Integrators who build welding cells for small fabrication shops need a six-axis arc welding robot arm. It stands beside a jig and carries a gas-cooled torch into gaps between clamps. Shops now lose hours when the torch cable snags on the work, and when a worn cable means taking a joint apart. Cables must be renewable on site with all joints left together. The arm works two shifts amid spatter and grinding dust, at 0 to 45 °C. The buyer supplies the control cabinet, wire feeder, torch and torch cable. The feeder's bracket bolts to the upper arm with four M8 screws, 52 by 48 mm apart.

| Need | Target or limit |
|---|---|
| Yearly volume | 1,500 |
| Reach, base axis to wrist bend axis | 1,388 mm |
| Payload | 3 kg, centred 100 mm ahead of the tool face and 30 mm off its axis |
| Speed | base, shoulder, elbow 130°/s; forearm roll and wrist bend 300°/s; torch turn 450°/s |
| Base swing | at least ±150°, with hard stops |
| Forearm roll | at least ±135° |
| Repeatability | ±0.1 mm |
| Mass without torch | at most 150 kg |
| Width over the last 450 mm behind the wrist bend axis | at most 200 mm |
| Torch cable | 26 mm over its sleeve; fixed bends of at least 70 mm radius |
| Floor fixing | four M16 on a 260 mm square |
| Supply | 200 V three-phase, 1,500 W; air at 6 bar carried to the upper arm |
| Safety | ISO 10218-1; every axis holds its load without power |
| Works cost | under 9,000 US dollars, without cabinet and torch |

# The design

I name the axes from the floor up: S swings the base, L the shoulder, U the elbow, R rolls the forearm, B bends the wrist and T turns the torch.

**What the stretched arm asks**

The reach fixes the skeleton. I set L 150 mm ahead of S, make the lower arm 570, and put B 640 ahead of U and 190 above it. Stretched out, that is 150 + 570 + √(640² + 190²) = 1,388 mm.

The worst static load is that stretched, level arm. I estimate 14 kg of lower arm at 0.28 m from L, 25 kg of elbow, taken as far out as 0.68, 11 kg of fork at 0.95, 4 kg of wrist at 1.34 and the payload at 1.54. L must hold 9.81 × 41.4 = 406 N m. The wire feeder, 10 kg at some 0.4 m, adds 39, and I allow 15 for the torch cable, 1.5 kg at 1 m: 460 in all. About U the masses beyond it ask 127. B carries 9.81 × (4 × 0.1 + 3 × 0.3) = 13 N m. R carries that with the wrist bent square, plus about 4 from the low-hung fork and its motors. T needs 3 × 9.81 × 0.03 = 0.9 N m.

A link rod could bring the U motor down to the shoulder. That motor weighs about 6 kg and costs L 34 N m, but a rod adds bearings and limits folding, so the motor stays at the elbow. I also leave out a balancer, which makes L the tightest axis.

**Getting the cable past the roll drive**

A torch cable slung outside the arm is cheap, but it is what snags today. It has to run inside, on the roll axis. A hollow roll reducer with a 50 mm bore would do that simply, but at a much higher price. I put an ordinary strain wave reducer and a 100 W motor on the axis at the rear, and carry their torque round the cable with a one-sided iron crank. The cable comes in from the left through a fixed acetal guide, on bends of 78 mm radius. The crank's bar swings on the other side and clears the guide by about 3 mm at ±150°. At R's 53 N m peak the bar, about 12 by 24 mm, sees under 70 MPa even if it takes all the torque in torsion.

A crossed roller bearing, 55 by 120 mm, carries the forearm. Reducer and bearing would fight over alignment, so a 0.5 mm spring steel plate between reducer and crank passes the torque and gives along the axis.

Ahead of the bearing, the forearm is an open fork with the cable between its prongs. Its two wrist motors lie crosswise at the root. Mounting the T motor on the wrist would save a gear train, but motor and gearhead are 116 mm long and would stand beside the torch. A belt in the right prong drives B's strain wave unit. A belt in the left prong drives T through a mitre pair on the B axis, a shaft down the wrist's tower, and a spur pair of 18 and 90 teeth. The gearhead's 5, the belt's 2 and the spur pair's 5 make 50:1. Over its covers the fork is 2 × (71 + 15.5) = 173 mm wide.

The torch output is a hollow shaft in two thin angular contact bearings, back to back. A nut draws them onto a spacer ground 0.05 mm short, so they have no play.

**Torque and speed, axis by axis**

| Axis | Ratio | Needed, N m | Rated / peak, N m | Speed, °/s | Motor, rpm |
|---|---|---|---|---|---|
| S | 121 | acceleration only | 230 / 650 | 150 | 3,025 |
| L | 121 | 460 | 464 / 1,000 | 160 | 3,227 |
| U | 105 | 127 | 165 / 410 | 170 | 2,975 |
| R | 80 | 17 | 18 / 53 | 340 | 4,533 |
| B | 80 | 13 | 18 / 43 | 340 | 4,533 |
| T | 50 | 0.9 | 5 / 10 | 520 | 4,333 |

S turns about 58 kg m² with its rotor's share, so its peak torque brings it to speed in 58 × 2.62 / 650 = 0.23 s. S, L and U use cycloidal reducers, whose own main bearings carry the links. L's rated torque is what its motor holds; its reducer is rated for 412, which bears on its life and not on its hold. L's peak alone loads a pair of floor bolts with 1,000 / 0.26 N, about 1.9 kN a bolt.

**Links and motors at 1,500 a year**

The large links are hollow and crooked, with bosses on every side. Milling them from solid wastes metal, and die casting tools of that size don't pay at this volume. I sand cast them in A356-T6 round cores and mill the seats. The lower arm's walls come out at 8 to 9 mm along its middle. Halfway along, L's peak bends a box of 74 by 124 mm to about 12 MPa, so casting and stiffness set the wall. The weak section is the neck at the elbow, which the conduit's slot cuts; two solid rails and a gusset stiffen it, but its stress in bending and twist is still to be worked out. The base is grey iron, where weight does no harm.

The three large motors share a flange, end bracket and cap. S and U are built from the same parts but for the input gear and its screw, and L has a frame 30 mm longer. That makes 4,500 brackets and caps a year, enough for die casting in A380. The frames are extruded 6063, finned and bored. Stators, rotors, brakes, the three small servos, reducers, bearings and belts are bought.

In L's frame a stack of 60 mm would hold only 410 N m. A longer frame would need tie screws over 120 mm, which M5 isn't sold in, so L's stack of 77 mm takes up the spare room at both ends. The frame sheds no more heat for that, and the hold grows only with the root of the stack: 410 × √(77 / 60) = 464 N m. The windings pass the flange by about 1 mm, so the stators are potted.

**Stops and holding**

One finger on the base meets one dog under the head. They are 28 and 18 mm wide on a radius of 132 mm, so contact comes just short of 170° either way. A full-speed run carries about 200 J, and the motor may still push at 650 / 0.132 N, or 4.9 kN. Struck 25 mm up, the finger's 12 by 28 mm of mild steel gives way at 235 × 12 × 28² / (4 × 25) N, or 22 kN, and stops the arm in 200 / (22 − 4.9) = 12 mm. At 18 mm wide it would give way at 9 kN and bend 49 mm, and the dog would pass over its 39 mm. The 22 kN put 131 MPa on the dog's face of 12 by 14 mm, and 22 × 35 / 65 = 12 kN on the finger's far screw. But 235 MPa is the steel's least yield, and a stronger finger loads both harder. The finger is replaced after a crash.

L meets a polyurethane buffer at 157° and another at -93°, on a lug over the side box; without that one, a runaway arm would swing on down behind the base. Short of it the arm still sweeps the space there, so the manual asks for a fence that keeps people out. U meets cast stops at -133° and 153°.

The large motors' 9 N m brakes hold 1,089 N m at S and L and 945 at U. B's and T's belts can snap, so the manual has the torch propped before a hand goes under it.

**Cables that come out with the joints shut**

The harness makes a rolling loop of 110 mm radius round the S reducer. A window behind the connector box and the side box on the head give access to both ends, so an old loop can draw in a new one. Corrugated conduits make the loops at L and U, and connectors on the two box covers part the harness. The wrist's two leads wind round an acetal sleeve in the roll bore, in a gap of 8.5 mm. With its keeper off, the sleeve's liner draws out forward and their 13 mm plugs pass.

**Building it**

The large motors are built on the bench. S reducer and motor go into the head, and the head onto the base. Then come L's drive and the lower arm, the elbow with U's drive, and R's drive from behind with its bearing and flange from the front. The fork follows, then the wrist with its spur pair set. The second mitre gear goes in after it, through the left prong, and then come belts, harness and torch. Gauge pins and a key set each axis's zero. The S motor is held by three screws and a pin, and comes out through the head's rear opening.

**Check against the brief**

- Reach: met, 1,388 mm.
- Payload: not shown. On estimated masses L has only 1% to spare with the wire feeder and the torch cable, and R about 6% without the cable. The first arm must be weighed; if it asks more, that axis needs a stronger motor. The life of L's reducer at 460 N m is still to be worked out.
- Speeds: 150 to 170, 340 and 520°/s by gearing; to be tested under load.
- Base swing: ±165°, met. The hard stop isn't shown yet: on paper the finger ends a full-speed run in 12 mm, but the dog must bear the strongest finger, and that run is still to be tested.
- Roll: ±150°, met.
- Repeatability: to be tested. Reversing T shows 0.12 mm of gear play at the contact tip.
- Mass: met by estimate, 134 kg with the torch.
- Width: met, 173 mm.
- Torch cable: met, 78 mm in the fixed guide. At the wrist it bends to roughly 50 mm when B is square, and more tightly when B folds further, so its life there is to be tested. The buyer has yet to say what moving bend it bears; B's range may have to shrink to that.
- Floor and feeder fixings: met, with holes for four M16 on a 260 mm square and four M8 threads 52 by 48 mm apart.
- Supply: the motors add up to 2.7 kW but don't all work hard together; 1,500 W is to be tested. One tube takes air to the elbow.
- Holding without power: met at S, L and U. The small servos' brakes are to be tested, and B and T hold only while their belts are whole. That stays open: if the risk assessment doesn't allow it, each needs a brake past its belt.
- ISO 10218-1, spatter, heat and cable renewal: to be tested.
- Works cost: not costed. The ordinary roll reducer, sand castings and shared motor parts serve it.

One more weak spot: R, B and T have no hard stops. There only the controller's limits hold, and just past its range R's crank would strike the cable guide. R needs a stop before release, and the buyer must say whether the cabinet's limits for B and T are safety-rated.

**Next steps**

These are still to be done; 1, 2 and 4 hold up the release of the model below, 3 the first delivery.

1. Run S into its finger and L into each of its buffers with the arm stretched, and U into each of its cast stops, all at full speed with the motor pushing. For L's front buffer the base must stand on a plinth, as the arm would meet the floor first. The castings must come through whole.
2. Work out the life of L's reducer at up to 460 N m, from the moves of real welding jobs.
3. Test B's and T's belts worn and dusty, and set their change well before they fail.
4. Work out the stress in the lower arm's neck, and in the S dog and the finger's screws with the strongest finger that S235 allows. Give R its hard stop. Price the parts list at 1,500 a year.

design.py (build123d, millimetres) builds the pieces and their assembly, and ends with product, the parts list, where each made piece names the folder of its shop programs. Part 1 of 5:

FILE: design.py
"""Six-axis arc welding robot with a through-arm torch cable: 1,388 mm reach, 3 kg payload.

Each link is drawn in its own frame with x to the robot's right: the base and head about the S axis, the lower arm
about L with z along it, the casing about U, the fork about R above U, and the wrist about B with y toward the torch."""

import functools
import math
from bisect import bisect
from contextlib import contextmanager
from itertools import accumulate
from types import SimpleNamespace

from build123d import *


# ---------------------------------------------------------------- Axes and pose
L_AHEAD, L_HIGH, LOWER_ARM, ELBOW_UP, FOREARM, WRIST_REACH = 150, 450, 570, 190, 640, 200
POSE_L, POSE_U = -73, -79  # from upright, and from square to the lower arm
POSE_B = 30  # from hanging square to the fork
# Each axis's own limits. In folded poses the controller narrows them, so that wrist, head and floor stay apart.
RANGES = {"S": (-165, 165), "L": (-90, 155), "U": (-130, 150), "R": (-150, 150), "B": (-45, 180), "T": (-200, 200)}
RATIOS = {"S": 121, "L": 121, "U": 105, "R": 80, "B": 80}

# ---------------------------------------------------------------- Shop sizes
DRAFT, STOCK, LEAD, COVER_T = 1.5, 3, 0.5, 2
SLIP, MILLED_SLIP = 0.03, 0.08  # come off a spigot's diameter; the second where it centres no gear
SEAT, JOURNAL, PRESSED = 0.02, 0.01, 0.03  # interference of a bearing's outer ring (N7), of its inner ring (k5), and of a gear on its shaft
WARM_SEAT = 0.04  # of an outer ring in aluminium beside the torch (P7), where it holds to 70 C
BOND = 0.02  # play for retaining compound
O_RING, O_RING_DEPTH, O_RING_GROOVE = 2, 1.55, 2.75  # squeezed 22%, in a groove filled to 74%
PITCH = {3: 0.5, 4: 0.7, 5: 0.8, 6: 1, 8: 1.25, 10: 1.5, 12: 1.75}
CLEAR = {3: 3.4, 4: 4.5, 5: 5.5, 6: 6.6, 8: 9, 10: 11, 12: 13.5, 16: 18}
HEAD_D = {3: 5.5, 4: 7, 5: 8.5, 6: 10, 8: 13, 10: 16, 12: 18}
SINK_D = {3: 6.5, 4: 8, 5: 10, 6: 11, 8: 15, 10: 18, 12: 20}
KEY_AF = {3: 2.5, 4: 3, 5: 4, 6: 5, 8: 6, 10: 8, 12: 10}
DRILL_POINT = 140
# Zeroing: at zero, a gauge pin or key drops into a pair of holes or slots that lie on the two sides of each joint
ZERO_PIN, ZERO_KEY, ZERO_DEPTH, DOWEL = 6, 6, 4, 4

# ---------------------------------------------------------------- Reducers, measured from the input side
# A cycloidal reducer is open to its grease at both ends. One port leads to the motor's side and the other to the room in the output face, so that new
# grease drives the old through it; an O-ring in the link seals that room inside the circle of screws.
RV40 = SimpleNamespace(flange=190, spigot=160, carrier=135, start=8, seat=24, heads=48, nose=62, length=68,
                       case_pcd=175, case_m=8, count=16, out_pcd=84, out_m=12, sink=0, gap=34, room=58, o_ring=62)
RV20 = SimpleNamespace(flange=145, spigot=118, carrier=105, start=10, seat=28, heads=54, nose=55, length=58,
                       case_pcd=131, case_m=6, count=16, out_pcd=60, out_m=10, sink=7, gap=52, room=38, o_ring=40)
WAVE20 = SimpleNamespace(flange=93, thick=12, spigot=72, nose=36, output=56, length=40, pcd=82, m=5, out_pcd=32, out_m=6)
WAVE17 = SimpleNamespace(flange=79, thick=10, spigot=63, nose=28, output=46, length=33, pcd=71, m=4, out_pcd=27, out_m=5)

# ---------------------------------------------------------------- Large servo motors, z from the mounting face backward
MOTOR_SQUARE, MOTOR_CORNER, MOTOR_SPIGOT, MOTOR_PCD, MOTOR_FLANGE_T = 152, 188, 100, 165, 13
FRAME_FINS, FRAME_ROOT, FRAME_BORE, FIN_PITCH, FIN_T, TIE_PCD, TIE_ANGLE = 160, 138, 126, 9, 4, 144, 13.5
FRAME_SHORT, FRAME_LONG, BRACKET_T, CAP_D, CAP_H = 72, 102, 6, 112, 57
CAP_FLANGE, CAP_FLANGE_T, CAP_PCD, CAP_WALL, CAP_PAD, CAP_PAD_DRAFT = 132, 5, 122, 3, 57.7, 0.8
POWER_PLUG = SimpleNamespace(name="Motor plug", way="+Y", z=39, m=16, pitch=1.5, flats=20, d=19, high=23, axis=14, outlet=14, reach=22, lead=6)
ENCODER_PLUG = SimpleNamespace(name="Encoder plug", way="+X", z=41, m=12, pitch=1, flats=15, d=13, high=17, axis=11, outlet=10, reach=17, lead=5)
SHAFT_END, KEY_W, KEY_L, KEY_Z, FRONT_BEARING_Z, ROTOR_D, WINDING = -28, 6, 18, -17, 4, 71, 12
STACKS = {FRAME_SHORT: (34, 30), FRAME_LONG: (22, 77)}  # where the rotor and the stator's stack begin in each frame, and their length
BRAKE_D, BRAKE_H, BRAKE_PCD, BOARD_D, BOARD_PCD, BOARD_GAP, BOARD_T = 88, 24, 76, 72, 60, 10, 1.6
MAGNET_HOLDER = SimpleNamespace(stub=8, d=12, high=8.5, seat=1.5)

# ---------------------------------------------------------------- Small servo motors
SERVO_SQUARE, SERVO_SPIGOT, SERVO_PCD, SERVO_SHAFT, SERVO_LENGTH, GEARHEAD = 60, 50, 70, 8, 92, 24

# ---------------------------------------------------------------- Base and connector box
FOOT, FOOT_T, FOOT_BOLTS, BASE_TOP, BASE_R, DECK = 300, 20, 260, 161, 143, 73
S_OUTPUT, S_BOLT_SEAT = 116, 90  # faces of the base's pedestal
S_BACK = S_OUTPUT + RV40.length
S_MOTOR_FACE, S_MOTOR_TURN = S_BACK + RV40.gap, -20
S_STOP = SimpleNamespace(r=126, thick=12, foot=76, foot_h=20, screws=54, finger=28, top=200, dog=18, dog_z=186)  # they meet at 169.6 degrees
S_ZERO = (-52, -143)
LOOP_R, LOOP_ENTRY, LOOP_LOW, LOOP_HIGH = 110, 40, DECK + 0.5, 151.5  # the harness loop, from the deck to the screw heads under the motor base
WINDOW_W, WINDOW_LOW, WINDOW_TOP = 92, DECK + 1, 116  # through which the loop is strapped, looked at and drawn out
RISER_X, RISER_W = 104, 50  # the notch in which the harness rises into the head
RISER_GUARD = SimpleNamespace(x=119.5, low=163, top=203, w=48, screws=48, screw_z=214, ear=7, ties=(178, 190))  # it passes the S stop 2 clear
S_INLET, S_INLET_R = (0, -76, 103), 24  # on the pedestal, behind the window
BOX_X, BOX_Z, BOX_W, BOX_H, BOX_FRONT, BOX_BACK = 14, 76, 166, 128, -150, -238
BOX_SCREWS, BOX_SCREW_SEAT, PLATE_SCREWS = (124, 84), -162, (154, 116)
PLUG_X, PLUG_Z, USER_X, AIR_X, SERVICE_Z = (-34, 17), 72, 54, 79, 66
RATING_PLATE = SimpleNamespace(at=(28, -190, 163), w=134, h=44, thick=1, screws=(120, 30))

# ---------------------------------------------------------------- Harness fittings
CONDUIT_D, CONDUIT_HOLE, LEAD_PLUG_D, LEAD_WAY_D = 34, 38, 13, 20
RIB_PITCH, RIB_DEPTH = 4.5, 1.5  # of the conduits and the torch cable's sleeve
CONDUIT_ROOT = CONDUIT_D - 2 * RIB_DEPTH
GLAND = SimpleNamespace(length=64, w=44, thick=6, screws=52, d=42, high=14)
CONDUIT_CLAMP = SimpleNamespace(w=42, foot=4, strap=16, ahead=16, screws=24, axis=26)
CONNECTOR = SimpleNamespace(thick=20, length=60, h=34, screws=44, trunk=14, branch=9)

# ---------------------------------------------------------------- Turning head
HEAD_UNDER, BAND_LOW, BAND_TOP, BAND_R, BAND_SCREW_Z = 172, 162, 182, 161, 177  # 11 over the base: no finger gets to the S stop
S_PLATE_D, S_PLATE_BODY, S_PLATE_PCD, S_GREASE_R = 228, 196, 212, 80.5
L_FACE, L_BARREL, L_LIP, L_RIM = 122, 110, -75, 118
L_BACK = L_FACE - RV40.length
L_MOTOR_FACE = L_BACK - RV40.gap
EYE_X, EYE_Y, EYE_Z = 97, 32, 536
SIDE_BOX = SimpleNamespace(x=184, z=235, w=124, h=102, screws=(108, 86))
HEAD_CONDUIT, HEAD_CONNECTOR, APRON_HOLE = (161, 18, SIDE_BOX.z + SIDE_BOX.h / 2), (SIDE_BOX.x, 10, 230), (0, -156, 207)
L_STOP = SimpleNamespace(at=(148, 116, 228), lean=26, root=20, side=172, low=196, top=264)  # the lug, whose face leans like the arm's flank
STOP_PAD = SimpleNamespace(d=40, high=50, m=8, stud=23)  # the arm meets it at 157 degrees, and has squeezed it by half at 165
L_REAR_STOP = (148, -54, 322)  # seat of a second pad, which the arm meets at -93 degrees
# Rows along z: z, y from and to, x from and to, fullness on the right and on the left.
HEAD_ROWS = [(169, -164, 164, -164, 164, 2, 2), (195, -164, 165, -164, 164, 2, 2), (250, -148, 180, -160, 154, 2.1, 2.1),
             (310, -112, 203, -152, 131, 2.5, 2.4), (370, -70, 218, -140, 117, 3.4, 2.8), (450, -25, 212, -122, 116, 5, 4),
             (543, 3, 147, -113, 114, 7, 7)]
HEAD_ROOM_ROWS = [(160, -145, 145, -145, 145, 2, 2), (188, -147, 147, -147, 147, 2, 2), (216, -149, 159, -152, 150, 2, 2),
                  (250, -137, 170, -150, 144, 2.1, 2.1),
                  (310, -101, 193, -142, 121, 2.5, 2.4), (362, -65, 206, -131, 108, 3.2, 2.7)]

# ---------------------------------------------------------------- Lower arm
ARM_PARTING, ARM_L_HUB, ARM_U_HUB, ARM_L_SEAT, ARM_U_SEAT, U_FACE, REGISTER = 143, 105, 59, 146, 130, 110, 2
ARM_ROWS = [(0, -105, 105, 124, 161, 4, 6), (50, -98, 98, 124, 186, 3.6, 6), (110, -80, 80, 125, 208, 3.4, 6),
            (200, -66, 66, 128, 211, 3.4, 6), (265, -62, 62, 137, 211, 3.4, 6), (380, -58, 58, 137, 207, 3.4, 6),
            (450, -56, 56, 137, 200, 3.4, 6), (510, -57, 57, 137, 183, 3.8, 6), (LOWER_ARM, -59, 59, 137, 154, 4, 6)]
ARM_ROOM_ROWS = [(30, -44, 44, 151, 200, 4, 4), (75, -52, 52, 140, 198, 3.4, 5), (125, -64, 64, 134, 201, 3.2, 5),
                 (200, -57, 57, 137, 203, 3.2, 5), (265, -53, 53, 145, 203, 3.2, 5), (380, -49, 49, 145, 199, 3.2, 5),
                 (420, -42, 42, 145, 195, 3.2, 5), (452, -27, 27, 146, 188, 4, 5)]
ARM_SLOT, ARM_CLAMPS, ARM_EARTH = 48, {"shoulder": (152, 0, 65), "elbow": (149, 0, 484)}, (ARM_L_SEAT, -10, 0)
U_STOPS, U_LUG, U_DOG_R, U_DOG_X, U_ZERO = (-133, 153), (-36, -4), 88.5, 113, 65  # where the arm's dog meets the two flanks of the casing's lug

# ---------------------------------------------------------------- Elbow casing; y runs along R, which is ELBOW_UP above U
U_BACK = U_FACE - RV20.length
U_MOTOR_FACE, U_SEAT = U_BACK - RV20.gap, U_BACK + RV20.seat
CASING_REAR, CASING_FRONT, REAR_R, FRONT_R = -90, 148, 90, 75
DOME_SCREWS, DOME_T, DOME_R, DOME_CROWN, DOME_H, DOME_WALL = 126, 6, 68, 40, 68, 4
R_PLATE_Y, R_PLATE_T, R_PLATE_D, R_PLATE_PCD, R_PLATE_SPIGOT = -28, 14, 136, 124, 112
ROLLER = SimpleNamespace(bore=55, d=120, width=15, split=84, inner_pcd=65, outer_pcd=105, y=120)
R_FLANGE_D, R_FLANGE_Y, R_SEAL_D, FORK_PCD = 138, 159, 100, 122
CRANK_BAR = SimpleNamespace(inner=53, outer=65, narrow=18, wide=30)
FLEX = SimpleNamespace(d=92, thick=0.5, pcd=80, free=68, ring=46, ring_t=3, bore=16)
# The torch cable comes through a fixed guide and lies in the liner's sleeve; the wrist's two leads wind round that sleeve in a ring gap of 8.5.
ROLL_BORE = 50
ROLL_LINER = SimpleNamespace(start=112, body=153, keeper=186, end=191, d=45, sleeve=33, bore=29, groove=13, floor=16, slot=17)
GUIDE = SimpleNamespace(bore=28, wall=3, high=31, r=78, y=133, slant=65, straight=20, back=36, front=54, last=50, draft=0.6,
                        bridge=12, bridge_t=2, bridges=(8, 30, 52, 74, 96), seat=-88, foot=-22, screw_y=-17, screws=20)
LEAD_RIB = SimpleNamespace(at=10, length=14, out=8, thick=2.5, slot=(0.5, 2), slot_w=3.4, leads=5)
JUNCTION = SimpleNamespace(x=130, rear=-42, front=85, low=ELBOW_UP - 98, top=ELBOW_UP + 62)
HOOD = SimpleNamespace(x=-138, rear=-18, front=112, low=ELBOW_UP - 48, top=ELBOW_UP + 58)
FEEDER_PAD, FEEDER_HOLES = (40, -84, 28), (52, 48)
LAMP_PAD, LAMP_Y, LAMP_Z, LAMP_D, LAMP_TUBE = ELBOW_UP + 101, -98, ELBOW_UP + 120, 30, 206
LAMP_WALL = 4
CONDUIT_AT, CASING_CONNECTOR = (28, ELBOW_UP - 50), (JUNCTION.x, 36, ELBOW_UP + 28)
SPARE_PORT, USER_PORT, AIR_PORT = (117, ELBOW_UP - 42), (117, ELBOW_UP - 74), (89, ELBOW_UP - 74)

# ---------------------------------------------------------------- Fork
FORK_ROOT, FORK_SIDE, PRONG_R, FORK_COVER_H, FORK_COVER_WALL, FORK_COVER_SEAT = 170, 71, 62, 15.5, 3.5, 5
RIGHT_PRONG, LEFT_PRONG, CHANNEL_FLOOR, CHANNEL_END, FORK_BOLTS = 40, -57.5, -24, 378, (90, 22.5, 157.5)
FORK_BACK, BACK_SLOPE = 12, 15
BELLY, BELLY_SLOPE, BAY_BOLTS, BAY_BOLT_SEAT, FORK_POCKET, BELT_FLOOR = -112, 11, (253, 287), 199, 56, 68
SERVO_Z, T_SERVO_Y, B_SERVO_Y = -62, 245, 318.5  # they tension belts of 950 and 755
B_SEAT, B_BEARING_X, PULLEY_X = 54, -60, 70
SERVO_PLATE_T, WASHER_T, SERVO_PLATE_SCREWS = 3, 0.8, [(52, -18), (52, 18), (20, 42), (-20, 42)]
BELT_PITCH, BELT_W, BELT_BACK, PULLEY_W, PULLEY_FLANGE, SMALL_PULLEY, LARGE_PULLEY = 5, 9, 1.7, 9.6, 2, 20, 40  # HTD 5M
GROOVE = SimpleNamespace(depth=2.2, r=1.6, flank=6, tip=0.5)  # of an HTD 5M pulley, for a tooth 2.06 high of R1.49 with root fillets of R0.43

# ---------------------------------------------------------------- Wrist
MODULE, PINION_TEETH, WHEEL_TEETH, WHEEL_W, BACKLASH = 0.7, 18, 90, 9, 0.02  # the backlash comes off each gear
MITRE_MODULE, MITRE_TEETH, MITRE_FRONT, MITRE_BACK, MITRE_BORE, MITRE_BACKLASH = 1.25, 20, 9, 17, 29, 0.01  # from the cones' apex
# The spur pair is hobbed last, on its ground bores, from steel that is sold at 300 HB: no quench warps it. Its flanks bear 620 MPa at T's rated torque,
# of 760 that they last at. Sliding the nose in its register sets it to 0.04 of play, which leaves room for 0.055 of run-out. The lapped mitre pair is set
# to 0.02 by a shim behind each gear, chosen in steps of 0.02. Both together are 0.12 at the contact tip. Wear is taken up in the same way.
MESH_SET, SHIM_T = 0.2, 0.5
# The T output runs in two angular contact bearings, back to back, which a nut draws onto a spacer: they have no play, and their load lines stand 43 apart.
T_PRELOAD = 0.05  # by which the spacer is short: 1.8 kN cold and 0.3 kN at 60 C
T_NUT = SimpleNamespace(m=48, pitch=1, relief=46.6, d=60, thick=4.5, pins=4, pin=3, pcd=54)
MITRE_SEAT = MITRE_BACK + SHIM_T
TOWER_X = -MODULE * (PINION_TEETH + WHEEL_TEETH) / 2
TOWER_TOP, TOWER_CAP_T, WRIST_HUB_X, CHEEK_R, CHEEK_IN, CHEEK_OUT, CHEEK_LEG = -34, 9, -56, 43, 17, 38, 33
TOWER_ROWS = [(TOWER_TOP - 3, -55.5, -18, -26, 26, 5, 5), (20, -55.5, -18, -25, 25, 4.5, 4.5), (52, -55.5, -18, -23, 23, 4.5, 4.5),
              (70, -55, -20, -18, 18, 2.2, 2.2),
              (104, -55, -19, -20, 20, 2.2, 2.2), (130, -54, -15, -27, 27, 2.1, 2.1), (164, -54, -15, -30, 30, 2.1, 2.1)]
NOSE_TOP, NOSE_JOINT, NOSE_END, NOSE_R, NOSE_PCD, NOSE_SCREW_SEAT = 128, 160, 192, 52, 92, 186
GEAR_FLOOR, GEAR_ROOM, TRUNNION_PCD, TRUNNION_END, TRUNNION_NOSE = 142, 70, 37, -73, 24.5
TORCH_BORE, TOOL_D, TOOL_PCD, SENSOR_PCD, INSULATOR_T, SENSOR_D, SENSOR_L, HOLDER_L = 40, 72, 62, 58, 12, 70, 78, 48
TOOL_PIN_ANGLE, SENSOR_PIN_ANGLE, SENSOR_SPIGOT, T_ZERO = 22.5, 202.5, 36, 135
TORCH_CABLE_D, LINER_BORE, LINER_RIM = 26, 35, 2.5
TORCH_ROOT = TORCH_CABLE_D - 2 * RIB_DEPTH
NECK_D, NECK_STRAIGHT, NECK_R, NECK_BEND, NECK_TIP, NOZZLE_L = 16, 40, 60, 45, 20, 64
# Ball bearings and lip seals: bore, outside, width
THIN_BEARINGS = {"6809": (45, 58, 7), "71810": (50, 65, 7)}
BEARINGS = {"6204": (20, 47, 14), "6203": (17, 40, 12), "688": (8, 16, 5), "608": (8, 22, 7), "698": (8, 19, 6), **THIN_BEARINGS}
SEALS = {"Motor seal": (20, 35, 7), "Roll seal": (R_SEAL_D, ROLLER.d, 10), "Upper wrist seal": (46, 56, 4), "Lower wrist seal": (54, 72, 6),
         "Input seal": (8, 16, 4)}


# ================================================================ Shapes and features
WAYS = {"+X": (1, 0, 0), "-X": (-1, 0, 0), "+Y": (0, 1, 0), "-Y": (0, -1, 0), "+Z": (0, 0, 1), "-Z": (0, 0, -1)}
ACROSS = {"+X": "+Y", "-X": "+Y", "+Y": "+X", "-Y": "+X", "+Z": "+X", "-Z": "+X"}
ON_FLOOR = (Align.CENTER, Align.CENTER, Align.MIN)
ORIGIN = (0, 0, 0)
FEATURES = []  # what the machines cut on the piece that was built last


def side(way, at=ORIGIN):
    """The plane through a point that looks along one of the ways."""
    return Plane(tuple(at), x_dir=WAYS[ACROSS[way]] if way in ACROSS else None, z_dir=WAYS[way])


def polar(r, degrees):
    return r * math.cos(math.radians(degrees)), r * math.sin(math.radians(degrees))


def circle_of(way, at, pcd, count, start=0):
    return [tuple(side(way, at).from_local_coords(polar(pcd / 2, start + 360 * k / count))) for k in range(count)]


def corners_of(way, at, w, h):
    return [tuple(side(way, at).from_local_coords((u * w / 2, v * h / 2))) for u, v in ((1, 1), (-1, 1), (-1, -1), (1, -1))]


def frame(u0, u1, v0, v1, r):
    return [(u0, v0, r), (u1, v0, r), (u1, v1, r), (u0, v1, r)]


def outline(corners):
    """A face in XY from corners (u, v) or (u, v, radius)."""
    points, edges, ends = [Vector(*c[:2]) for c in corners], [], []
    for k, corner in enumerate(corners):
        p, r = points[k], corner[2] if len(corner) > 2 else 0
        a, b = (points[k - 1] - p).normalized(), (points[(k + 1) % len(points)] - p).normalized()
        half = math.radians(a.get_angle(b)) / 2
        ends.append((p + a * (r / math.tan(half)), p + (a + b).normalized() * (r / math.sin(half) - r), p + b * (r / math.tan(half))))
    for k, (start, middle, end) in enumerate(ends):
        if (start - ends[k - 1][2]).length > 1e-6:
            edges.append(Edge.make_line(ends[k - 1][2], start))
        if (end - start).length > 1e-6:
            edges.append(Edge.make_three_point_arc(start, middle, end))
    face = Face(Wire(edges))
    return face if face.normal_at().Z > 0 else -face


def grown(corners, by):
    """An outline with each side moved out."""
    points, out = [Vector(*c[:2]) for c in corners], []
    for k, p in enumerate(points):
        a, b = (p - points[k - 1]).normalized(), (points[(k + 1) % len(points)] - p).normalized()
        shift = Vector(a.Y + b.Y, -a.X - b.X) * (by / (1 + a.dot(b)))
        out.append((p.X + shift.X, p.Y + shift.Y, max(corners[k][2] + by * math.copysign(1, a.cross(b).Z), 2)))
    return out


def disc(u, v, r):
    return Face(Wire.make_circle(r, Plane((u, v, 0))))


def drawn(shape, start, end, edge=0, draft=DRAFT, on=Plane.YZ):
    """An outline drawn from one level to another with draft, its far edge rounded."""
    with BuildPart(mode=Mode.PRIVATE) as prism:
        extrude(outline(shape) if isinstance(shape, list) else shape, abs(end - start), taper=draft)
        if edge:
            fillet(prism.faces().sort_by(Axis.Z)[-1].edges(), edge)
    solid = prism.solid() if end > start else prism.solid().mirror(Plane.XY)
    return solid.moved(on.offset(start).location)


def both_ways(shape, low, parting, high, edge=0, draft=DRAFT, on=Plane.YZ):
    return drawn(shape, parting, high, edge, draft, on).fuse(drawn(shape, parting, low, edge, draft, on))


def squared(solid, y0, y1):
    """Cuts a round on the y axis to length, with draft on its ends from z = 0."""
    return solid & both_ways(frame(-100, 100, y0, y1, 2), -70, 0, 70, on=Plane.XY)


def squared_across(solid, y0, y1):
    """The same from x = 0."""
    return solid & both_ways(frame(y0, y1, -100, 300, 2), -100, 0, 100)


def spun(corners, way="+Z", at=ORIGIN):
    """A section of corners (r, z) revolved about an axis."""
    return Solid.revolve(outline(corners).moved(Plane.XZ.location), 360, Axis.Z).moved(side(way, at).location)


def rod(way, at, d, length):
    return Solid.make_cylinder(d / 2, length, side(way, at))


def block(x0, x1, y0, y1, z0, z1):
    return Solid.make_box(x1 - x0, y1 - y0, z1 - z0, Plane((x0, y0, z0)))


def section(z, y0, y1, x0, x1, right, left, parting, slope):
    """A closed curve at height z, widest on the parting, from which both halves lean in. Fullness 2 is an ellipse, 6 nearly square."""
    y, half, edges = (y0 + y1) / 2, (y1 - y0) / 2, []
    parting = (x0 + x1) / 2 if parting is None else parting
    for reach, power in ((x1 - parting, right), (x0 - parting, left)):
        lean = min(slope * abs(reach), 0.6 * half)
        turns = [k * math.pi / 400 for k in range(401)]
        rise = [abs(math.sin(t)) ** (2 / power) if 0 < k < 400 else 0 for k, t in enumerate(turns)]
        fine = [Vector(parting + reach * r, y + (half - lean * r) * math.copysign(abs(math.cos(t)) ** (2 / power), math.cos(t)), z)
                for t, r in zip(turns, rise)]
        run = [0, *accumulate((b - a).length for a, b in zip(fine, fine[1:]))]
        spots = [(bisect(run, s := run[-1] * k / 12) - 1, s) for k in range(1, 12)]
        points = [fine[0], *(fine[i] + (fine[i + 1] - fine[i]) * ((s - run[i]) / (run[i + 1] - run[i])) for i, s in spots), fine[-1]]
        ways = [Vector(way * reach, -lean, 0).normalized() * (run[-1] / 12) for way in (1, -1)]
        edges.append(Edge.make_spline(points, ways, parameters=list(range(13)), scale=False))
    return Wire(edges)


def barrel_end(row, radius):
    """Rows that close a link round a joint's axis, from the tip to the given row."""
    z, y0, y1, *rest = row
    return [(z + radius * math.sqrt(1 - f * f), y0 * f, y1 * f, *rest) for f in (0.12, 0.25, 0.4, 0.55, 0.7, 0.83, 0.93, 0.98)]


def sculpted(rows, parting=None, count=12):
    """A smooth solid through rows, resampled at even steps so that it doesn't bulge."""
    steps = [math.hypot(b[0] - a[0], max(abs(v - u) for u, v in zip(a[1:5], b[1:5]))) for a, b in zip(rows, rows[1:])]
    rates = [[(v - u) / h for u, v in zip(a, b)] for a, b, h in zip(rows, rows[1:], steps)]
    slopes = [rates[0], *([2 * p * q / (p + q) if p * q > 0 else 0 for p, q in zip(a, b)] for a, b in zip(rates, rates[1:])), rates[-1]]
    even = []
    for i in range(count):
        s, k = i * sum(steps) / (count - 1), 0
        while k < len(steps) - 1 and s > steps[k]:
            s, k = s - steps[k], k + 1
        t, h = s / steps[k], steps[k]
        even.append([(1 + 2 * t) * (1 - t) ** 2 * a + t * (1 - t) ** 2 * h * p + t * t * (3 - 2 * t) * b + t * t * (t - 1) * h * q
                     for a, b, p, q in zip(rows[k], rows[k + 1], slopes[k], slopes[k + 1])])
    near = [(even[max(k - 1, 0)], even[min(k + 1, count - 1)]) for k in range(count)]
    steep = [min(math.hypot(1, max(abs(b[1] - a[1]), abs(b[2] - a[2])) / (b[0] - a[0])), 4) for a, b in near]
    return Solid.make_loft([section(*row, parting, math.tan(math.radians(DRAFT)) * s) for row, s in zip(even, steep)])


def blend(builder, solid, radius):
    """Adds a solid to a piece, with a fillet where the two meet."""
    before = builder.part
    add(solid)
    fillet(new_edges(before, solid, combined=builder.part), radius)


def cut(solids, **feature):
    """Takes solids off the piece in hand, and lists the feature for the machines."""
    FEATURES.append(SimpleNamespace(**feature))
    add(solids, mode=Mode.SUBTRACT, clean=False)


def facing(name, way, at, w, h, rise=STOCK + 1):
    """An open face through a point: what stands above it within w by h is milled away."""
    cut(Solid.make_box(w, h, rise, side(way, side(way, at).from_local_coords((-w / 2, -h / 2)))), kind="facing", name=name, way=way, at=at, w=w, h=h, rise=rise)


def spot_faces(name, way, points, d, rise):
    cut([rod(way, p, d, rise) for p in points], kind="round", name=name, way=way, points=points, d=d, rise=rise, depth=0, lead=0, fit=False)


def bore(name, way, at, d, depth, fit=False, lead=LEAD):
    """A flat-bottomed bore from a finished face, with a lead-in."""
    mouth = [(d / 2, -lead), (d / 2 + lead, 0)] if lead else [(d / 2, 0)]
    cut(spun([(0, 0), (0, -depth), (d / 2, -depth), *mouth], way, at), kind="round", name=name, way=way, points=[at], d=d, rise=0, depth=depth,
        lead=lead, fit=fit)


def lead_in(name, way, at, d):
    """The lead-in of a bore that was made from its other end."""
    cut(spun([(0, 0), (0, -LEAD), (d / 2, -LEAD), (d / 2 + LEAD, 0)], way, at), kind="round", name=name, way=way, points=[at], d=d, rise=0, depth=0, lead=LEAD,
        fit=False)


def back_chamfer(name, way, at, d, size):
    """Breaks the far edge of a through bore, from a point just beyond it."""
    cut(spun([(0, 0), (d / 2 + size, 0), (d / 2, size), (0, size)], way, at), kind="back_chamfer", name=name, way=way, at=at, d=d, size=size)


def pocket(name, way, at, corners, rise):
    """A pocket with rounded corners, given from a point on its floor."""
    floor = outline(corners).moved(side(way, at).location)
    cut(Solid.extrude(floor, Vector(WAYS[way]) * rise), kind="pocket", name=name, way=way, at=at, face=outline(corners), rise=rise)


def pin_slot(name, way, at, d, length, depth):
    """A round-ended slot in a finished face, along that face's y, whose flanks fit a pin."""
    mouth = outline(frame(-d / 2, d / 2, -length / 2, length / 2, d / 2)).moved(side(way, at).location)
    cut(Solid.extrude(mouth, Vector(WAYS[way]) * -depth), kind="pin_slot", name=name, way=way, at=at, d=d, length=length, depth=depth)


def contour(name, way, at, face, rise, fit=None):
    """Everything round an outline is milled away, down to a level. A round one with a fit is finished and gauged to it."""
    around = Face(disc(0, 0, 200).outer_wire(), [face.outer_wire()]).moved(side(way, at).location)
    cut(Solid.extrude(around, Vector(WAYS[way]) * rise), kind="contour", name=name, way=way, at=at, face=face, rise=rise, fit=fit)


def spigot(name, way, at, d, rise):
    """A round that is milled from outside, down to a shoulder."""
    cut(spun([(d / 2, 0), (d / 2 + 18, 0), (d / 2 + 18, rise), (d / 2, rise)], way, at), kind="spigot", name=name, way=way, at=at, d=d, rise=rise)


def swung(u, v, degrees):
    return tuple(Vector(u, v).rotate(Axis.Z, degrees))[:2]


def zero_slot(way, centre, toward, r0, r1, depth=ZERO_DEPTH):
    """A radial slot for the zeroing key, in the face through a point of a joint's axis; toward is its angle on that face."""
    slot = [(*swung(u, v, toward), r) for u, v, r in frame(r0, r1, -ZERO_KEY / 2, ZERO_KEY / 2, ZERO_KEY / 2)]
    pocket("slot of the zeroing key", way, tuple(Vector(centre) - Vector(WAYS[way]) * depth), slot, depth + STOCK + 1)


def face_groove(name, way, at, d):
    """The groove of an O-ring with that bore, in a finished face."""
    cut(spun(frame(d / 2, d / 2 + O_RING_GROOVE, -O_RING_DEPTH, 0, 0), way, at), kind="face_groove", name=name, way=way, at=at,
        inner=d / 2, outer=d / 2 + O_RING_GROOVE, depth=O_RING_DEPTH)


def drill_tip(d):
    return d / 2 / math.tan(math.radians(DRILL_POINT / 2))


def holes(name, way, points, d, depth, above=0, ream=False):
    """Drilled holes, at full size to the depth; above is how far the metal may stand over the points."""
    shape = [(0, above), (0, -depth - drill_tip(d)), (d / 2, -depth), (d / 2, above)]
    cut([spun(shape, way, p) for p in points], kind="hole", name=name, way=way, points=points, d=d, depth=depth, above=above, tap=0, ream=ream)


def tapped(name, way, points, m, depth, pitch=None):
    """Tapped holes, drilled three pitches deeper than their thread."""
    pitch = pitch or PITCH[m]
    core, deep = round((m - pitch) * 20 + 0.01) / 20, depth + 3 * pitch
    shape = [(0, 0), (0, -deep - drill_tip(core)), (core / 2, -deep), (core / 2, -depth), (m / 2, -depth), (m / 2, 0)]
    cut([spun(shape, way, p) for p in points], kind="hole", name=name, way=way, points=points, d=core, depth=deep, above=0, tap=m, pitch=pitch,
        thread=depth, ream=False)


def grease_way(name, way, at, depth, d=4):
    """An M6 port and its drilling into a gear room."""
    tapped(name, way, [at], 6, 8)
    holes(f"way of the {name}", way, [at], d, depth)


def screw_holes(name, way, points, m, depth, sink=0, above=0):
    """Clearance holes below the seats of screw heads, which lie sunk by so much."""
    if sink:
        spot_faces(f"{name} counterbores", way, points, SINK_D[m], sink)
    holes(name, way, points, CLEAR[m], depth + 1, above)


def stepped(start, steps, lead, outside):
    """The (r, z) corners of steps (diameter, up to z), with a lead-in on each edge that stands out."""
    corners, z, sign = [], start, 1 if outside else -1
    for k, (d, end) in enumerate(steps):
        falls = [sign * (d - steps[j][0]) / 2 if 0 <= j < len(steps) else 9 for j in (k - 1, k + 1)]
        first, last = ((fall if fall < lead + 0.45 else lead) if fall > 0 and d else 0 for fall in falls)
        corners += [(d / 2 - sign * first, z), (d / 2, z + first), (d / 2, end - last), (d / 2 - sign * last, end)]
        z = end
    return [c for k, c in enumerate(corners) if not k or math.dist(c, corners[k - 1]) > 1e-6]


def turned(start, outer, inner=(), lead=LEAD):
    """Adds a turned body about z: its outside and its bore as steps (diameter, up to z)."""
    outside, inside = stepped(start, outer, lead, True), stepped(start, inner or [(0, outer[-1][1])], lead, False)
    FEATURES.append(SimpleNamespace(kind="turned", way=None, start=start, outer=outer, inner=inner, lead=lead))
    revolve(outline(outside + inside[::-1]).moved(Plane.XZ.location), Axis.Z)


def screw_cut(d, pitch, z0, z1, relief=0):
    """A thread that the lathe cuts: in a bore, or on a shaft, where it ends in a relief of that diameter."""
    feature = dict(kind="thread", way=None, d=d, pitch=pitch, z0=z0, z1=z1, relief=relief)
    cut(ring(relief, d + 1, z1, z1 + 2 * pitch), **feature) if relief else FEATURES.append(SimpleNamespace(**feature))


def ring(bore_d, d, z0, z1, edge=0):
    """A plain ring or disc about z, for bought parts."""
    return spun(stepped(z0, [(d, z1)], edge, True) + stepped(z0, [(bore_d, z1)], edge, False)[::-1])


def hexagon(across_flats, z0, z1):
    return Solid.extrude(outline([polar(across_flats / math.sqrt(3), 60 * k) for k in range(6)]).moved(Pos(0, 0, z0)), (0, 0, z1 - z0))


def gear_outline(teeth):
    """Involute teeth of 20 degrees, the first one centred on x."""
    pitch, angle = MODULE * teeth / 2, math.radians(20)
    base, root, tip = pitch * math.cos(angle), pitch - 1.25 * MODULE, pitch + MODULE
    involute = lambda r: math.tan(a := math.acos(min(base / r, 1))) - a
    half = lambda r: math.degrees((math.pi * MODULE / 2 - BACKLASH) / 2 / pitch + involute(pitch) - involute(r))
    low = max(base, root)
    edges = []
    for k in range(teeth):
        at = lambda r, hand, tooth=k: polar(r, 360 * tooth / teeth + hand * half(r))
        edges += [Edge.make_three_point_arc(*(at(r, hand) for r in (low, (low + tip) / 2, tip))) for hand in (-1, 1)]
        edges += [Edge.make_line(at(root, hand), at(low, hand)) for hand in (-1, 1) if low > root]
        edges += [Edge.make_line(at(tip, -1), at(tip, 1)), Edge.make_line(at(root, 1), at(root, -1, k + 1))]
    return Face(Wire(edges))


# ================================================================ Base
FOOT_HOLES = corners_of("+Z", (0, 0, FOOT_T), FOOT_BOLTS, FOOT_BOLTS)
S_OUTPUT_SCREWS = circle_of("-Z", (0, 0, S_BOLT_SEAT), RV40.out_pcd, 6)
BOX_FIXINGS = corners_of("-Y", (BOX_X, BOX_FRONT, BOX_Z), *BOX_SCREWS)
PLATE_FIXINGS = corners_of("-Y", (BOX_X, BOX_BACK, BOX_Z), *PLATE_SCREWS)
BASE_CLAMP, EARTH_STUD = (BOX_X, BOX_FRONT, WINDOW_LOW - 9), (BOX_X - 56, BOX_SCREW_SEAT, BOX_Z)
STOP_SEAT = (0, -S_STOP.r - S_STOP.thick / 2, BASE_TOP - S_STOP.foot_h)
STOP_SCREWS = [(hand * S_STOP.screws / 2, *STOP_SEAT[1:]) for hand in (1, -1)]
RATING_SCREWS, BOX_SPARE_HOLE = corners_of("+Z", RATING_PLATE.at, *RATING_PLATE.screws)[::2], (-57, -174, 142)


@functools.cache
def base_skin():
    top, half = BASE_TOP + STOCK, FOOT / 2 - LEAD
    with BuildPart() as base:
        add(drawn(frame(-half, half, -half, half, 20), -STOCK, FOOT_T + 2, 3, 2, Plane.XY))
        add(spun([(0, 0), (149, 0), (148, 36, 3), (BASE_R + 2, 39, 3), (BASE_R - 1, top), (0, top)]))
        add(drawn(frame(BOX_X - BOX_W / 2, BOX_X + BOX_W / 2, BOX_FRONT - STOCK - 1.5, -100, 6), -STOCK, BOX_Z + BOX_H / 2 + 4, 3, 1.05, Plane.XY))
        # Channel for the harness loop round the reducer's pedestal
        pedestal = S_OUTPUT + 3 + STOCK
        add(spun([(0, top + 1), (0, pedestal), (75, pedestal), (77, DECK, 5), (134, DECK, 6), (136, top + 1)]), mode=Mode.SUBTRACT)
        add(drawn(frame(-62, 62, BOX_FRONT - 1.5, 2 - S_STOP.r, 8), DECK - 2, top, 0, 1.2, Plane.XY))  # boss of the S stop
    return base.part


def base_hollow():
    """The room under the deck, with six ribs"""
    under = spun([(0, -STOCK - 1), (139, -STOCK - 1), (136, DECK - 10, 8), (62, DECK - 10, 4), (59, S_BOLT_SEAT - STOCK, 3), (0, S_BOLT_SEAT - STOCK)])
    rib = drawn(frame(64, 146, -5, 5, 3), DECK - 9, DECK - 42, 2, 2, Plane.XY)
    return under.cut(*[rib.rotate(Axis.Z, 60 * k) for k in range(6)])


def make_base():
    with BuildPart() as base:
        add(base_skin())
        add(base_hollow(), mode=Mode.SUBTRACT)
        facing("foot", "-Z", ORIGIN, FOOT + 30, FOOT + 30)
        spot_faces("seat of the reducer screws", "-Z", [(0, 0, S_BOLT_SEAT)], 110, STOCK + 1)
        screw_holes("reducer screws", "-Z", S_OUTPUT_SCREWS, RV40.out_m, S_OUTPUT + 6 - S_BOLT_SEAT)
        facing("rim", "+Z", (0, 0, BASE_TOP), FOOT + 30, FOOT + 30)
        spot_faces("pedestal", "+Z", [(0, 0, S_OUTPUT + 3)], 156, STOCK + 1)
        bore("reducer register", "+Z", (0, 0, S_OUTPUT + 3), RV40.carrier, 3, fit=True)
        face_groove("groove of the O-ring", "+Z", (0, 0, S_OUTPUT), RV40.o_ring)
        holes("way of the grease", "+Z", [(0, -S_INLET_R, S_OUTPUT)], 6, S_OUTPUT - S_INLET[2] + 4)
        grease_way("grease inlet", "-Y", S_INLET, -S_INLET[1] - S_INLET_R, 5)
        pocket("seat of the stop", "+Z", STOP_SEAT, frame(-S_STOP.foot / 2 - 0.15, S_STOP.foot / 2 + 0.15, -28, 21, 9), S_STOP.foot_h + 1)
        tapped("stop screws", "+Z", STOP_SCREWS, 6, 14)
        holes("hole of the zeroing pin", "+Z", [(*S_ZERO, BASE_TOP)], ZERO_PIN, 14, ream=True)
        spot_faces("anchor seats", "+Z", FOOT_HOLES, 32, 3)
        screw_holes("anchor holes", "+Z", FOOT_HOLES, 16, FOOT_T)
        facing("pad of the connector box", "-Y", (BOX_X, BOX_FRONT, BOX_Z), BOX_W + 10, 170, STOCK + 4)
        pocket("harness window", "-Y", (BOX_X, -118, 0), frame(-WINDOW_W / 2, WINDOW_W / 2, WINDOW_LOW, WINDOW_TOP, 10), -BOX_FRONT - 118)
        tapped("harness clamp", "-Y", [BASE_CLAMP], 4, 8)
        tapped("connector box screws", "-Y", BOX_FIXINGS, 6, 12)
    return base.part


def stop_finger_blank():
    """In the base's x and z, from the seat."""
    s = S_STOP
    half, finger, top = s.foot / 2, s.finger / 2, s.top - STOP_SEAT[2]
    return outline([(-half, 0), (half, 0), (half, s.foot_h), (finger, s.foot_h, 5), (finger, top, 2), (-finger, top, 2), (-finger, s.foot_h, 5), (-half, s.foot_h)])


def make_stop_finger():
    """A mild steel finger on a foot that is let into the base."""
    with BuildPart() as stop:
        extrude(stop_finger_blank().moved(Plane.XZ.location), S_STOP.thick / 2, both=True)
        screw_holes("screws", "+Z", [(x, 0, S_STOP.foot_h) for x, _, _ in STOP_SCREWS], 6, S_STOP.foot_h)
    return stop.part


BOX_PARTING = 2 - BOX_SCREW_SEAT


@functools.cache
def connector_box_casting():
    on, x0, x1 = side("-Y"), BOX_X - BOX_W / 2, BOX_X + BOX_W / 2
    z0, z1, front, back = BOX_Z - BOX_H / 2, BOX_Z + BOX_H / 2, -BOX_FRONT - STOCK, -BOX_BACK + STOCK
    bay = [outline(frame(-42 + less, x1 - 1 - less, z1 - 12 + less, top, 3)).outer_wire().moved(on.offset(y).location)
           for y, less, top in ((BOX_PARTING, 0, 166.5), (219, 1.3, 165), (back - 4, 1.8, z1 - 1))]
    with BuildPart() as box:
        add(both_ways(frame(x0 - 2, x1 + 2, z0 - 2, z1 + 2, 6), front, BOX_PARTING, back, 0, 1.2, on))
        add(Solid.make_loft(bay, True))  # raised bay for the harness's bend, set back behind the band
        add(drawn([(x0, z1 - 8, 2), (x1 - 1, z1 - 8, 2), (x1 - 1, 157, 3), (-52, 157, 4), (x0, 147, 4)], BOX_PARTING, front, 0, DRAFT, on))
        add(drawn(frame(x0 + 8, x1 - 8, z0 + 8, z1 - 8, 16), back + 1, BOX_PARTING, 3, DRAFT, on), mode=Mode.SUBTRACT)
        add(drawn(frame(BOX_X - 48, BOX_X + 48, z0 + 24, z1 - 12, 12), front - 1, BOX_PARTING + 0.1, 0, DRAFT, on), mode=Mode.SUBTRACT)
    return box.part


def make_connector_box():
    with BuildPart() as box:
        add(connector_box_casting())
        facing("joint with the base", "+Y", (BOX_X, BOX_FRONT, BOX_Z + 8), BOX_W + 14, BOX_H + 36)
        facing("seat of the plate", "-Y", (BOX_X, BOX_BACK, BOX_Z), BOX_W + 14, BOX_H + 14)
        screw_holes("fixing screws", "-Y", [(x, BOX_SCREW_SEAT, z) for x, _, z in BOX_FIXINGS], 6, BOX_FRONT - BOX_SCREW_SEAT, sink=6)
        spot_faces("bare seat of the earth screw", "-Y", [EARTH_STUD], 14, 4)
        tapped("earth screw", "-Y", [EARTH_STUD], 5, BOX_FRONT - BOX_SCREW_SEAT + 2)
        tapped("plate screws", "-Y", PLATE_FIXINGS, 4, 10)
        facing("seat of the rating plate", "+Z", RATING_PLATE.at, RATING_PLATE.w + 16, RATING_PLATE.h + 24)
        tapped("rating plate screws", "+Z", RATING_SCREWS, 3, 7)
        tapped("tag screw", "+Z", [BOX_SPARE_HOLE], 4, 5)
    return box.part


# ================================================================ Turning head
L_AXIS = (0, L_AHEAD, L_HIGH)
S_PLATE_SCREWS = circle_of("-Z", (0, 0, HEAD_UNDER), S_PLATE_PCD, 8, 22.5)
L_CASE_SCREWS = circle_of("+X", (L_BACK + RV40.seat, L_AHEAD, L_HIGH), RV40.case_pcd, RV40.count, 11.25)
L_MOTOR_SCREWS = circle_of("-X", (L_MOTOR_FACE, L_AHEAD, L_HIGH), MOTOR_PCD, 4, 45)
SIDE_BOX_SCREWS = corners_of("+X", (SIDE_BOX.x, 0, SIDE_BOX.z), *SIDE_BOX.screws)
EYES = [(x, EYE_Y, EYE_Z) for x in (EYE_X, -EYE_X)]
BAND_SCREWS = {"+Y": (0, BAND_R, BAND_SCREW_Z), "+X": (BAND_R, 0, BAND_SCREW_Z), "-X": (-BAND_R, 0, BAND_SCREW_Z)}
HEAD_GATE = (L_STOP.side - 1, 92, 226)  # on the lug of the L stop
WAYS["pad"] = tuple(Vector(0, 1, 0).rotate(Axis.Z, -DRAFT).rotate(Axis.X, L_STOP.lean))  # square to that lug's face, with its draft
HEAD_WALL, S_LEAD_WAY, L_LEAD_WAY = 8, (40, 68, 316), (-62, 130, 315)
LEAD_WINDOW = SimpleNamespace(d=30, bush=23, s_bush=13.5, l_bush=19.5)  # the bushes' length, and how far along each way they begin
L_GREASE = (50, L_AHEAD, L_HIGH + L_BARREL + 0.8)
HEAD_GLAND_SCREWS = [tuple(Vector(HEAD_CONDUIT) + Vector(0, hand * GLAND.screws / 2, 0)) for hand in (1, -1)]
S_MOTOR_HOLES = circle_of("+Z", (0, 0, S_MOTOR_FACE), MOTOR_PCD, 4, 45 + S_MOTOR_TURN)

S_MOTOR_PIN, S_MOTOR_SCREWS = S_MOTOR_HOLES[1], [S_MOTOR_HOLES[k] for k in (0, 2, 3)]  # no driver gets under the L motor, so a pin stands there
GUARD_SCREWS = [(RISER_GUARD.x, hand * RISER_GUARD.screws / 2, RISER_GUARD.screw_z) for hand in (1, -1)]
APRON_MARKS = [(*swung(*S_ZERO, turn), z) for turn, z in ((-5, 217), (5, 213))]  # on both sides of the zeroing pin's hole


def stop_lug():
    """Its outline at the root, which the draft brings in to the pad's seat."""
    s, (x, y, z) = L_STOP, L_STOP.at
    front = y + (x - s.root) * math.tan(math.radians(DRAFT)) / math.cos(math.radians(s.lean))
    face = [(front + (z - level) * math.tan(math.radians(s.lean)), level, 8) for level in (s.low, s.top)]
    return drawn([(30, s.low, 6), *face, (30, s.top, 6)], s.root, s.side, 4)


def rear_stop_lug():
    """It stands on the side box, with stock over the pad's seat."""
    _, y, z = L_REAR_STOP
    return drawn(frame(y - 25, y + 25, SIDE_BOX.z + SIDE_BOX.h / 2 - 6, z + 6, 8), 60, L_STOP.side, 4)


@functools.cache
def head_skin():
    box = frame(-SIDE_BOX.w / 2 - 2, SIDE_BOX.w / 2 + 2, SIDE_BOX.z - SIDE_BOX.h / 2 - 2, SIDE_BOX.z + SIDE_BOX.h / 2 + 2, 10)
    with BuildPart() as head:
        add(sculpted(HEAD_ROWS, 0) & both_ways(frame(-200, 300, 100, EYE_Z + 5, 2), -200, 0, 200))
        blend(head, drawn(box, 60, SIDE_BOX.x + STOCK), 8)
        add(drawn(frame(HEAD_CONDUIT[1] - 37, HEAD_CONDUIT[1] + 37, HEAD_CONDUIT[2] - 12, HEAD_CONDUIT[2] + 4.5, 3), 110, SIDE_BOX.x + STOCK - 0.5))  # pad of the gland
        add(drawn(disc(L_AHEAD, L_HIGH, L_BARREL + 2), 0, L_RIM + STOCK))
        add(drawn(disc(L_AHEAD, L_HIGH, L_BARREL + 2), 0, L_LIP, 4))
        add(stop_lug())
        add(rear_stop_lug())
    return head.part


def motor_window(wall=0):
    """The opening in the head's back through which the S motor shows, or that with its wall.
    The motor is changed through it: lifted 19 off its spigot and pin, turned square to the opening, drawn 32 back, and then up and out."""
    back = [(-200, 186 - wall), (-104, 232 - wall, 20), (20 + wall, 232 - wall), (20 + wall, 380), (34 + wall, 400), (34 + wall, 490, 60), (84 + wall, 560),
            (-200, 560)]
    plan = [(-98 - wall, -210), (44 + wall, -210), (83 + wall, -108, 50), (83 + wall, 100), (-83 - wall, 100), (-83 - wall, -50, 60)]
    return Solid.extrude(outline(back).moved(Plane.YZ.offset(-120).location), (240, 0, 0)) & Solid.extrude(outline(plan).moved(Pos(0, 0, 170)), (0, 0, 400))


@functools.cache
def head_rooms():
    """The S motor's pocket, the L motor's scoop, the L reducer's bore, and the hollow skirt with the cable box."""
    w, seat = HEAD_WALL, L_BACK + RV40.seat + STOCK
    pocket_ = spun([(0, 160), (S_PLATE_BODY / 2 - STOCK, 160), (S_PLATE_BODY / 2 - STOCK, 190), (100, 196), (100, 318, 20), (62, 388, 10),
                    (0, 388)]).fuse(motor_window(), rod("+Z", (*S_MOTOR_SCREWS[0][:2], 300), 16, 270))  # with a flute for the driver
    scoop = spun([(0, -L_MOTOR_FACE + STOCK), (99, -L_MOTOR_FACE + STOCK, 3), (101, 70, 40), (122, 118, 30), (126, 170), (0, 170)], "-X", L_AXIS)
    reducer = spun([(0, 10), (MOTOR_SPIGOT / 2 - STOCK, 10), (MOTOR_SPIGOT / 2 - STOCK, L_BACK - 8, 3), (77, L_BACK - 8, 4), (77, seat), (97, seat), (98, 130), (0, 130)], "+X", L_AXIS)
    with BuildPart() as skirt:
        add(sculpted(HEAD_ROOM_ROWS, 0, 10))
        add(spun([(0, 150), (116, 150), (116, 196, 5), (100 + w, 204, 5), (100 + w, 321, 28), (70, 392), (0, 392)]), mode=Mode.SUBTRACT)
        add(spun([(0, -130), (99 + w, -130), (101 + w, 66, 30), (122 + w, 113, 38), (126 + w, 170), (0, 170)], "-X", L_AXIS), mode=Mode.SUBTRACT)
        add([motor_window(w), rod("+Z", (*S_MOTOR_SCREWS[0][:2], 300), 16 + 2 * w, 100)], mode=Mode.SUBTRACT)
        add([block(-4, 4, 0, 220, S_STOP.dog_z + 10, 380), block(-170, 170, -170, -20, 300, 380), block(-170, 170, -170, 40, 335, 380)], mode=Mode.SUBTRACT)
        add(block(-S_STOP.dog / 2, S_STOP.dog / 2, 0, 220, S_STOP.dog_z, S_STOP.dog_z + 30), mode=Mode.SUBTRACT)  # the dog of the S stop, from wall to wall
        notch = outline([(RISER_X, 161), (130, 161), (130, 208), (109, 208), (RISER_X, 184)])
        extrude(notch.moved(Plane.XZ.location), RISER_W / 2, both=True)
        inside = frame(-SIDE_BOX.w / 2 + 11, SIDE_BOX.w / 2 - 11, SIDE_BOX.z - SIDE_BOX.h / 2 + 10, SIDE_BOX.z + SIDE_BOX.h / 2 - 10, 16)
        add(drawn(inside, SIDE_BOX.x + 12, 114, 0, 1))
        add([drawn(disc(y, z, RISER_GUARD.ear + 0.5), 99, x + STOCK, 0, 2) for x, y, z in GUARD_SCREWS], mode=Mode.SUBTRACT)  # bosses of the riser guard
        add([rod("+Y", S_LEAD_WAY, LEAD_WINDOW.d, 62), rod("+Z", L_LEAD_WAY, LEAD_WINDOW.d, 55), rod("+X", (-20, 140, 270), 40, 40)])  # windows for the leads
        add(rod("+Z", (*HEAD_CONDUIT[:2], SIDE_BOX.z), CONDUIT_HOLE, SIDE_BOX.h))
    return [pocket_, scoop, reducer, skirt.part]


@functools.cache
def head_casting():
    return head_skin().cut(*head_rooms())


def make_head():
    with BuildPart() as head:
        add(head_casting())
        facing("underside", "-Z", (0, 0, HEAD_UNDER), 340, 340)
        bore("register of the motor base", "-Z", (0, 0, HEAD_UNDER), S_PLATE_BODY, 24, fit=True)
        spigot("seat of the band", "-Z", (0, 0, BAND_TOP), 2 * BAND_R - 0.3, BAND_TOP - HEAD_UNDER)
        tapped("motor base screws", "-Z", S_PLATE_SCREWS, 8, 20)
        holes("hole of the zeroing pin", "-Z", [(*S_ZERO, HEAD_UNDER)], ZERO_PIN, 46, ream=True)
        spot_faces("rim of the shoulder", "+X", [(L_RIM, L_AHEAD, L_HIGH)], 2 * L_BARREL + 16, STOCK + 1)
        spot_faces("reducer seat", "+X", [(L_BACK + RV40.seat, L_AHEAD, L_HIGH)], RV40.flange + 2, STOCK + 1)
        bore("reducer register", "+X", (L_BACK + RV40.seat, L_AHEAD, L_HIGH), RV40.spigot, RV40.seat + 1, fit=True)
        # One holding for both registers keeps the input gear within 0.03 of the reducer's axis.
        bore("motor register", "+X", (L_BACK - 8, L_AHEAD, L_HIGH), MOTOR_SPIGOT, L_BACK - 8 - L_MOTOR_FACE + STOCK + 1, fit=True, lead=0)
        zero_slot("+X", (L_RIM, L_AHEAD, L_HIGH), 0, 93, L_BARREL + 6)
        tapped("reducer screws", "+X", L_CASE_SCREWS, RV40.case_m, 19)
        facing("seat of the box cover", "+X", (SIDE_BOX.x, 0, SIDE_BOX.z), SIDE_BOX.w + 10, SIDE_BOX.h + 10)
        tapped("box cover screws", "+X", SIDE_BOX_SCREWS, 4, 10)
        pocket("pad of the gland", "+X", (HEAD_CONDUIT[0] - GLAND.w / 2 - 1, *HEAD_CONDUIT[1:]), frame(-46, 46, 0, 24, 9), GLAND.w + 8)
        spot_faces("seats of the riser guard", "+X", GUARD_SCREWS, 16, STOCK + 1)
        tapped("riser guard screws", "+X", GUARD_SCREWS, 4, 10)
        spot_faces("gate", "+X", [HEAD_GATE], 36, SIDE_BOX.x + STOCK - HEAD_GATE[0])
        spot_faces("motor seat", "-X", [(L_MOTOR_FACE, L_AHEAD, L_HIGH)], MOTOR_CORNER + 4, STOCK + 2)
        lead_in("motor register", "-X", (L_MOTOR_FACE, L_AHEAD, L_HIGH), MOTOR_SPIGOT)
        tapped("motor screws", "-X", L_MOTOR_SCREWS, 8, 19)
        for way, (x, y, z) in zip(("+X", "-X"), EYES):
            pocket("pad of the eye bolt", way, (math.copysign(78, x), y, z), frame(-40, 28, *sorted((0, math.copysign(20, x))), 9), 40)
        tapped("eye bolts", "+Z", EYES, 10, 20)
        tapped("gland screws", "+Z", HEAD_GLAND_SCREWS, 4, 13)
        tapped("apron hole", "+Z", [APRON_HOLE], 6, 12)
        tapped("small apron holes", "+Z", APRON_MARKS, 3, 7)
        grease_way("grease nipple", "+Z", L_GREASE, 37)
        tapped("L stop pad", "pad", [L_STOP.at], STOP_PAD.m, STOP_PAD.stud + 2)
        pocket("seat of the rear L stop pad", "+Z", L_REAR_STOP, frame(-24, 30, -34, 34, 9), 8)
        tapped("rear L stop pad", "+Z", [L_REAR_STOP], STOP_PAD.m, STOP_PAD.stud + 2)
        for way, at in BAND_SCREWS.items():
            tapped("band screw", way, [at], 4, 8)
    return head.part


# ================================================================ Lower arm
L_OUTPUT_SCREWS = circle_of("+X", (ARM_L_SEAT, 0, 0), RV40.out_pcd, 6)
U_OUTPUT_SCREWS = circle_of("+X", (ARM_U_SEAT, 0, LOWER_ARM), RV20.out_pcd, 6)
ARM_OUTLETS = [(ARM_L_SEAT, -17, 17), (ARM_U_SEAT, 14, LOWER_ARM)]  # for the old grease of L and U, beside the conduits
ARM_DRAINS = [(128, hand * y, z) for y, z in ((33, 71), (11, 442)) for hand in (1, -1)]  # they also hold it on the mill


@functools.cache
def arm_skin():
    rows = [*barrel_end(ARM_ROWS[0], -ARM_L_HUB), *ARM_ROWS, *barrel_end(ARM_ROWS[-1], ARM_U_HUB)[::-1]]
    with BuildPart() as arm:
        add(sculpted(rows, ARM_PARTING, 44))
        add(drawn(disc(0, 0, ARM_L_HUB - 3), ARM_PARTING, L_FACE - REGISTER - STOCK, 0, 3))
        add(drawn(disc(0, LOWER_ARM, ARM_U_HUB - 1.5), ARM_PARTING, U_FACE - REGISTER - STOCK, 0, 2))
        add(drawn(disc(0, LOWER_ARM - 19, 55), ARM_PARTING - 2, U_FACE - 3, 0, 25))  # gusset from the elbow hub into the neck
        dog = [swung(y, z, turn) for y, turn, heights in zip(U_LUG, U_STOPS[::-1], ((20, 110), (110, 20))) for z in heights]
        add(drawn([(y, LOWER_ARM + z) for y, z in dog], ARM_PARTING, U_DOG_X, 0, 1.2) & drawn(disc(0, LOWER_ARM, U_DOG_R), ARM_PARTING, U_DOG_X - 1))
        for x, y, z in ARM_DRAINS[:2]:  # room for the fixture's screws
            add(drawn(disc(y, z, 10), L_FACE - REGISTER - STOCK - 1, x, 2, 5), mode=Mode.SUBTRACT)
    return arm.part


@functools.cache
def arm_room():
    """The hollow of the arm, which opens into a recess at each hub; beside the elbow's, two solid rails carry on."""
    with BuildPart() as room:
        add(sculpted(ARM_ROOM_ROWS, None, 16))
        add(drawn(frame(-23, 23, 45, 91, 5), 130, ARM_CLAMPS["shoulder"][0] + STOCK, 0, 2), mode=Mode.SUBTRACT)  # pad of the conduit clamp
        add(spun([(0, ARM_L_SEAT + STOCK), (57, ARM_L_SEAT + STOCK, 3), (60, 215), (0, 215)], "+X"))
        add(spun([(0, ARM_U_SEAT + STOCK), (43, ARM_U_SEAT + STOCK, 3), (46, 200), (0, 200)], "+X", (0, 0, LOWER_ARM)))
        add(drawn(frame(-42, 42, 20, 98, 26), 215, 160, 0))
        add(drawn(frame(-ARM_SLOT / 2 - 1, ARM_SLOT / 2 + 1, 428, LOWER_ARM - 10, 18), 215, ARM_CLAMPS["elbow"][0] + STOCK, 0, 1))
    return room.part


@functools.cache
def arm_casting():
    return arm_skin().cut(arm_room())
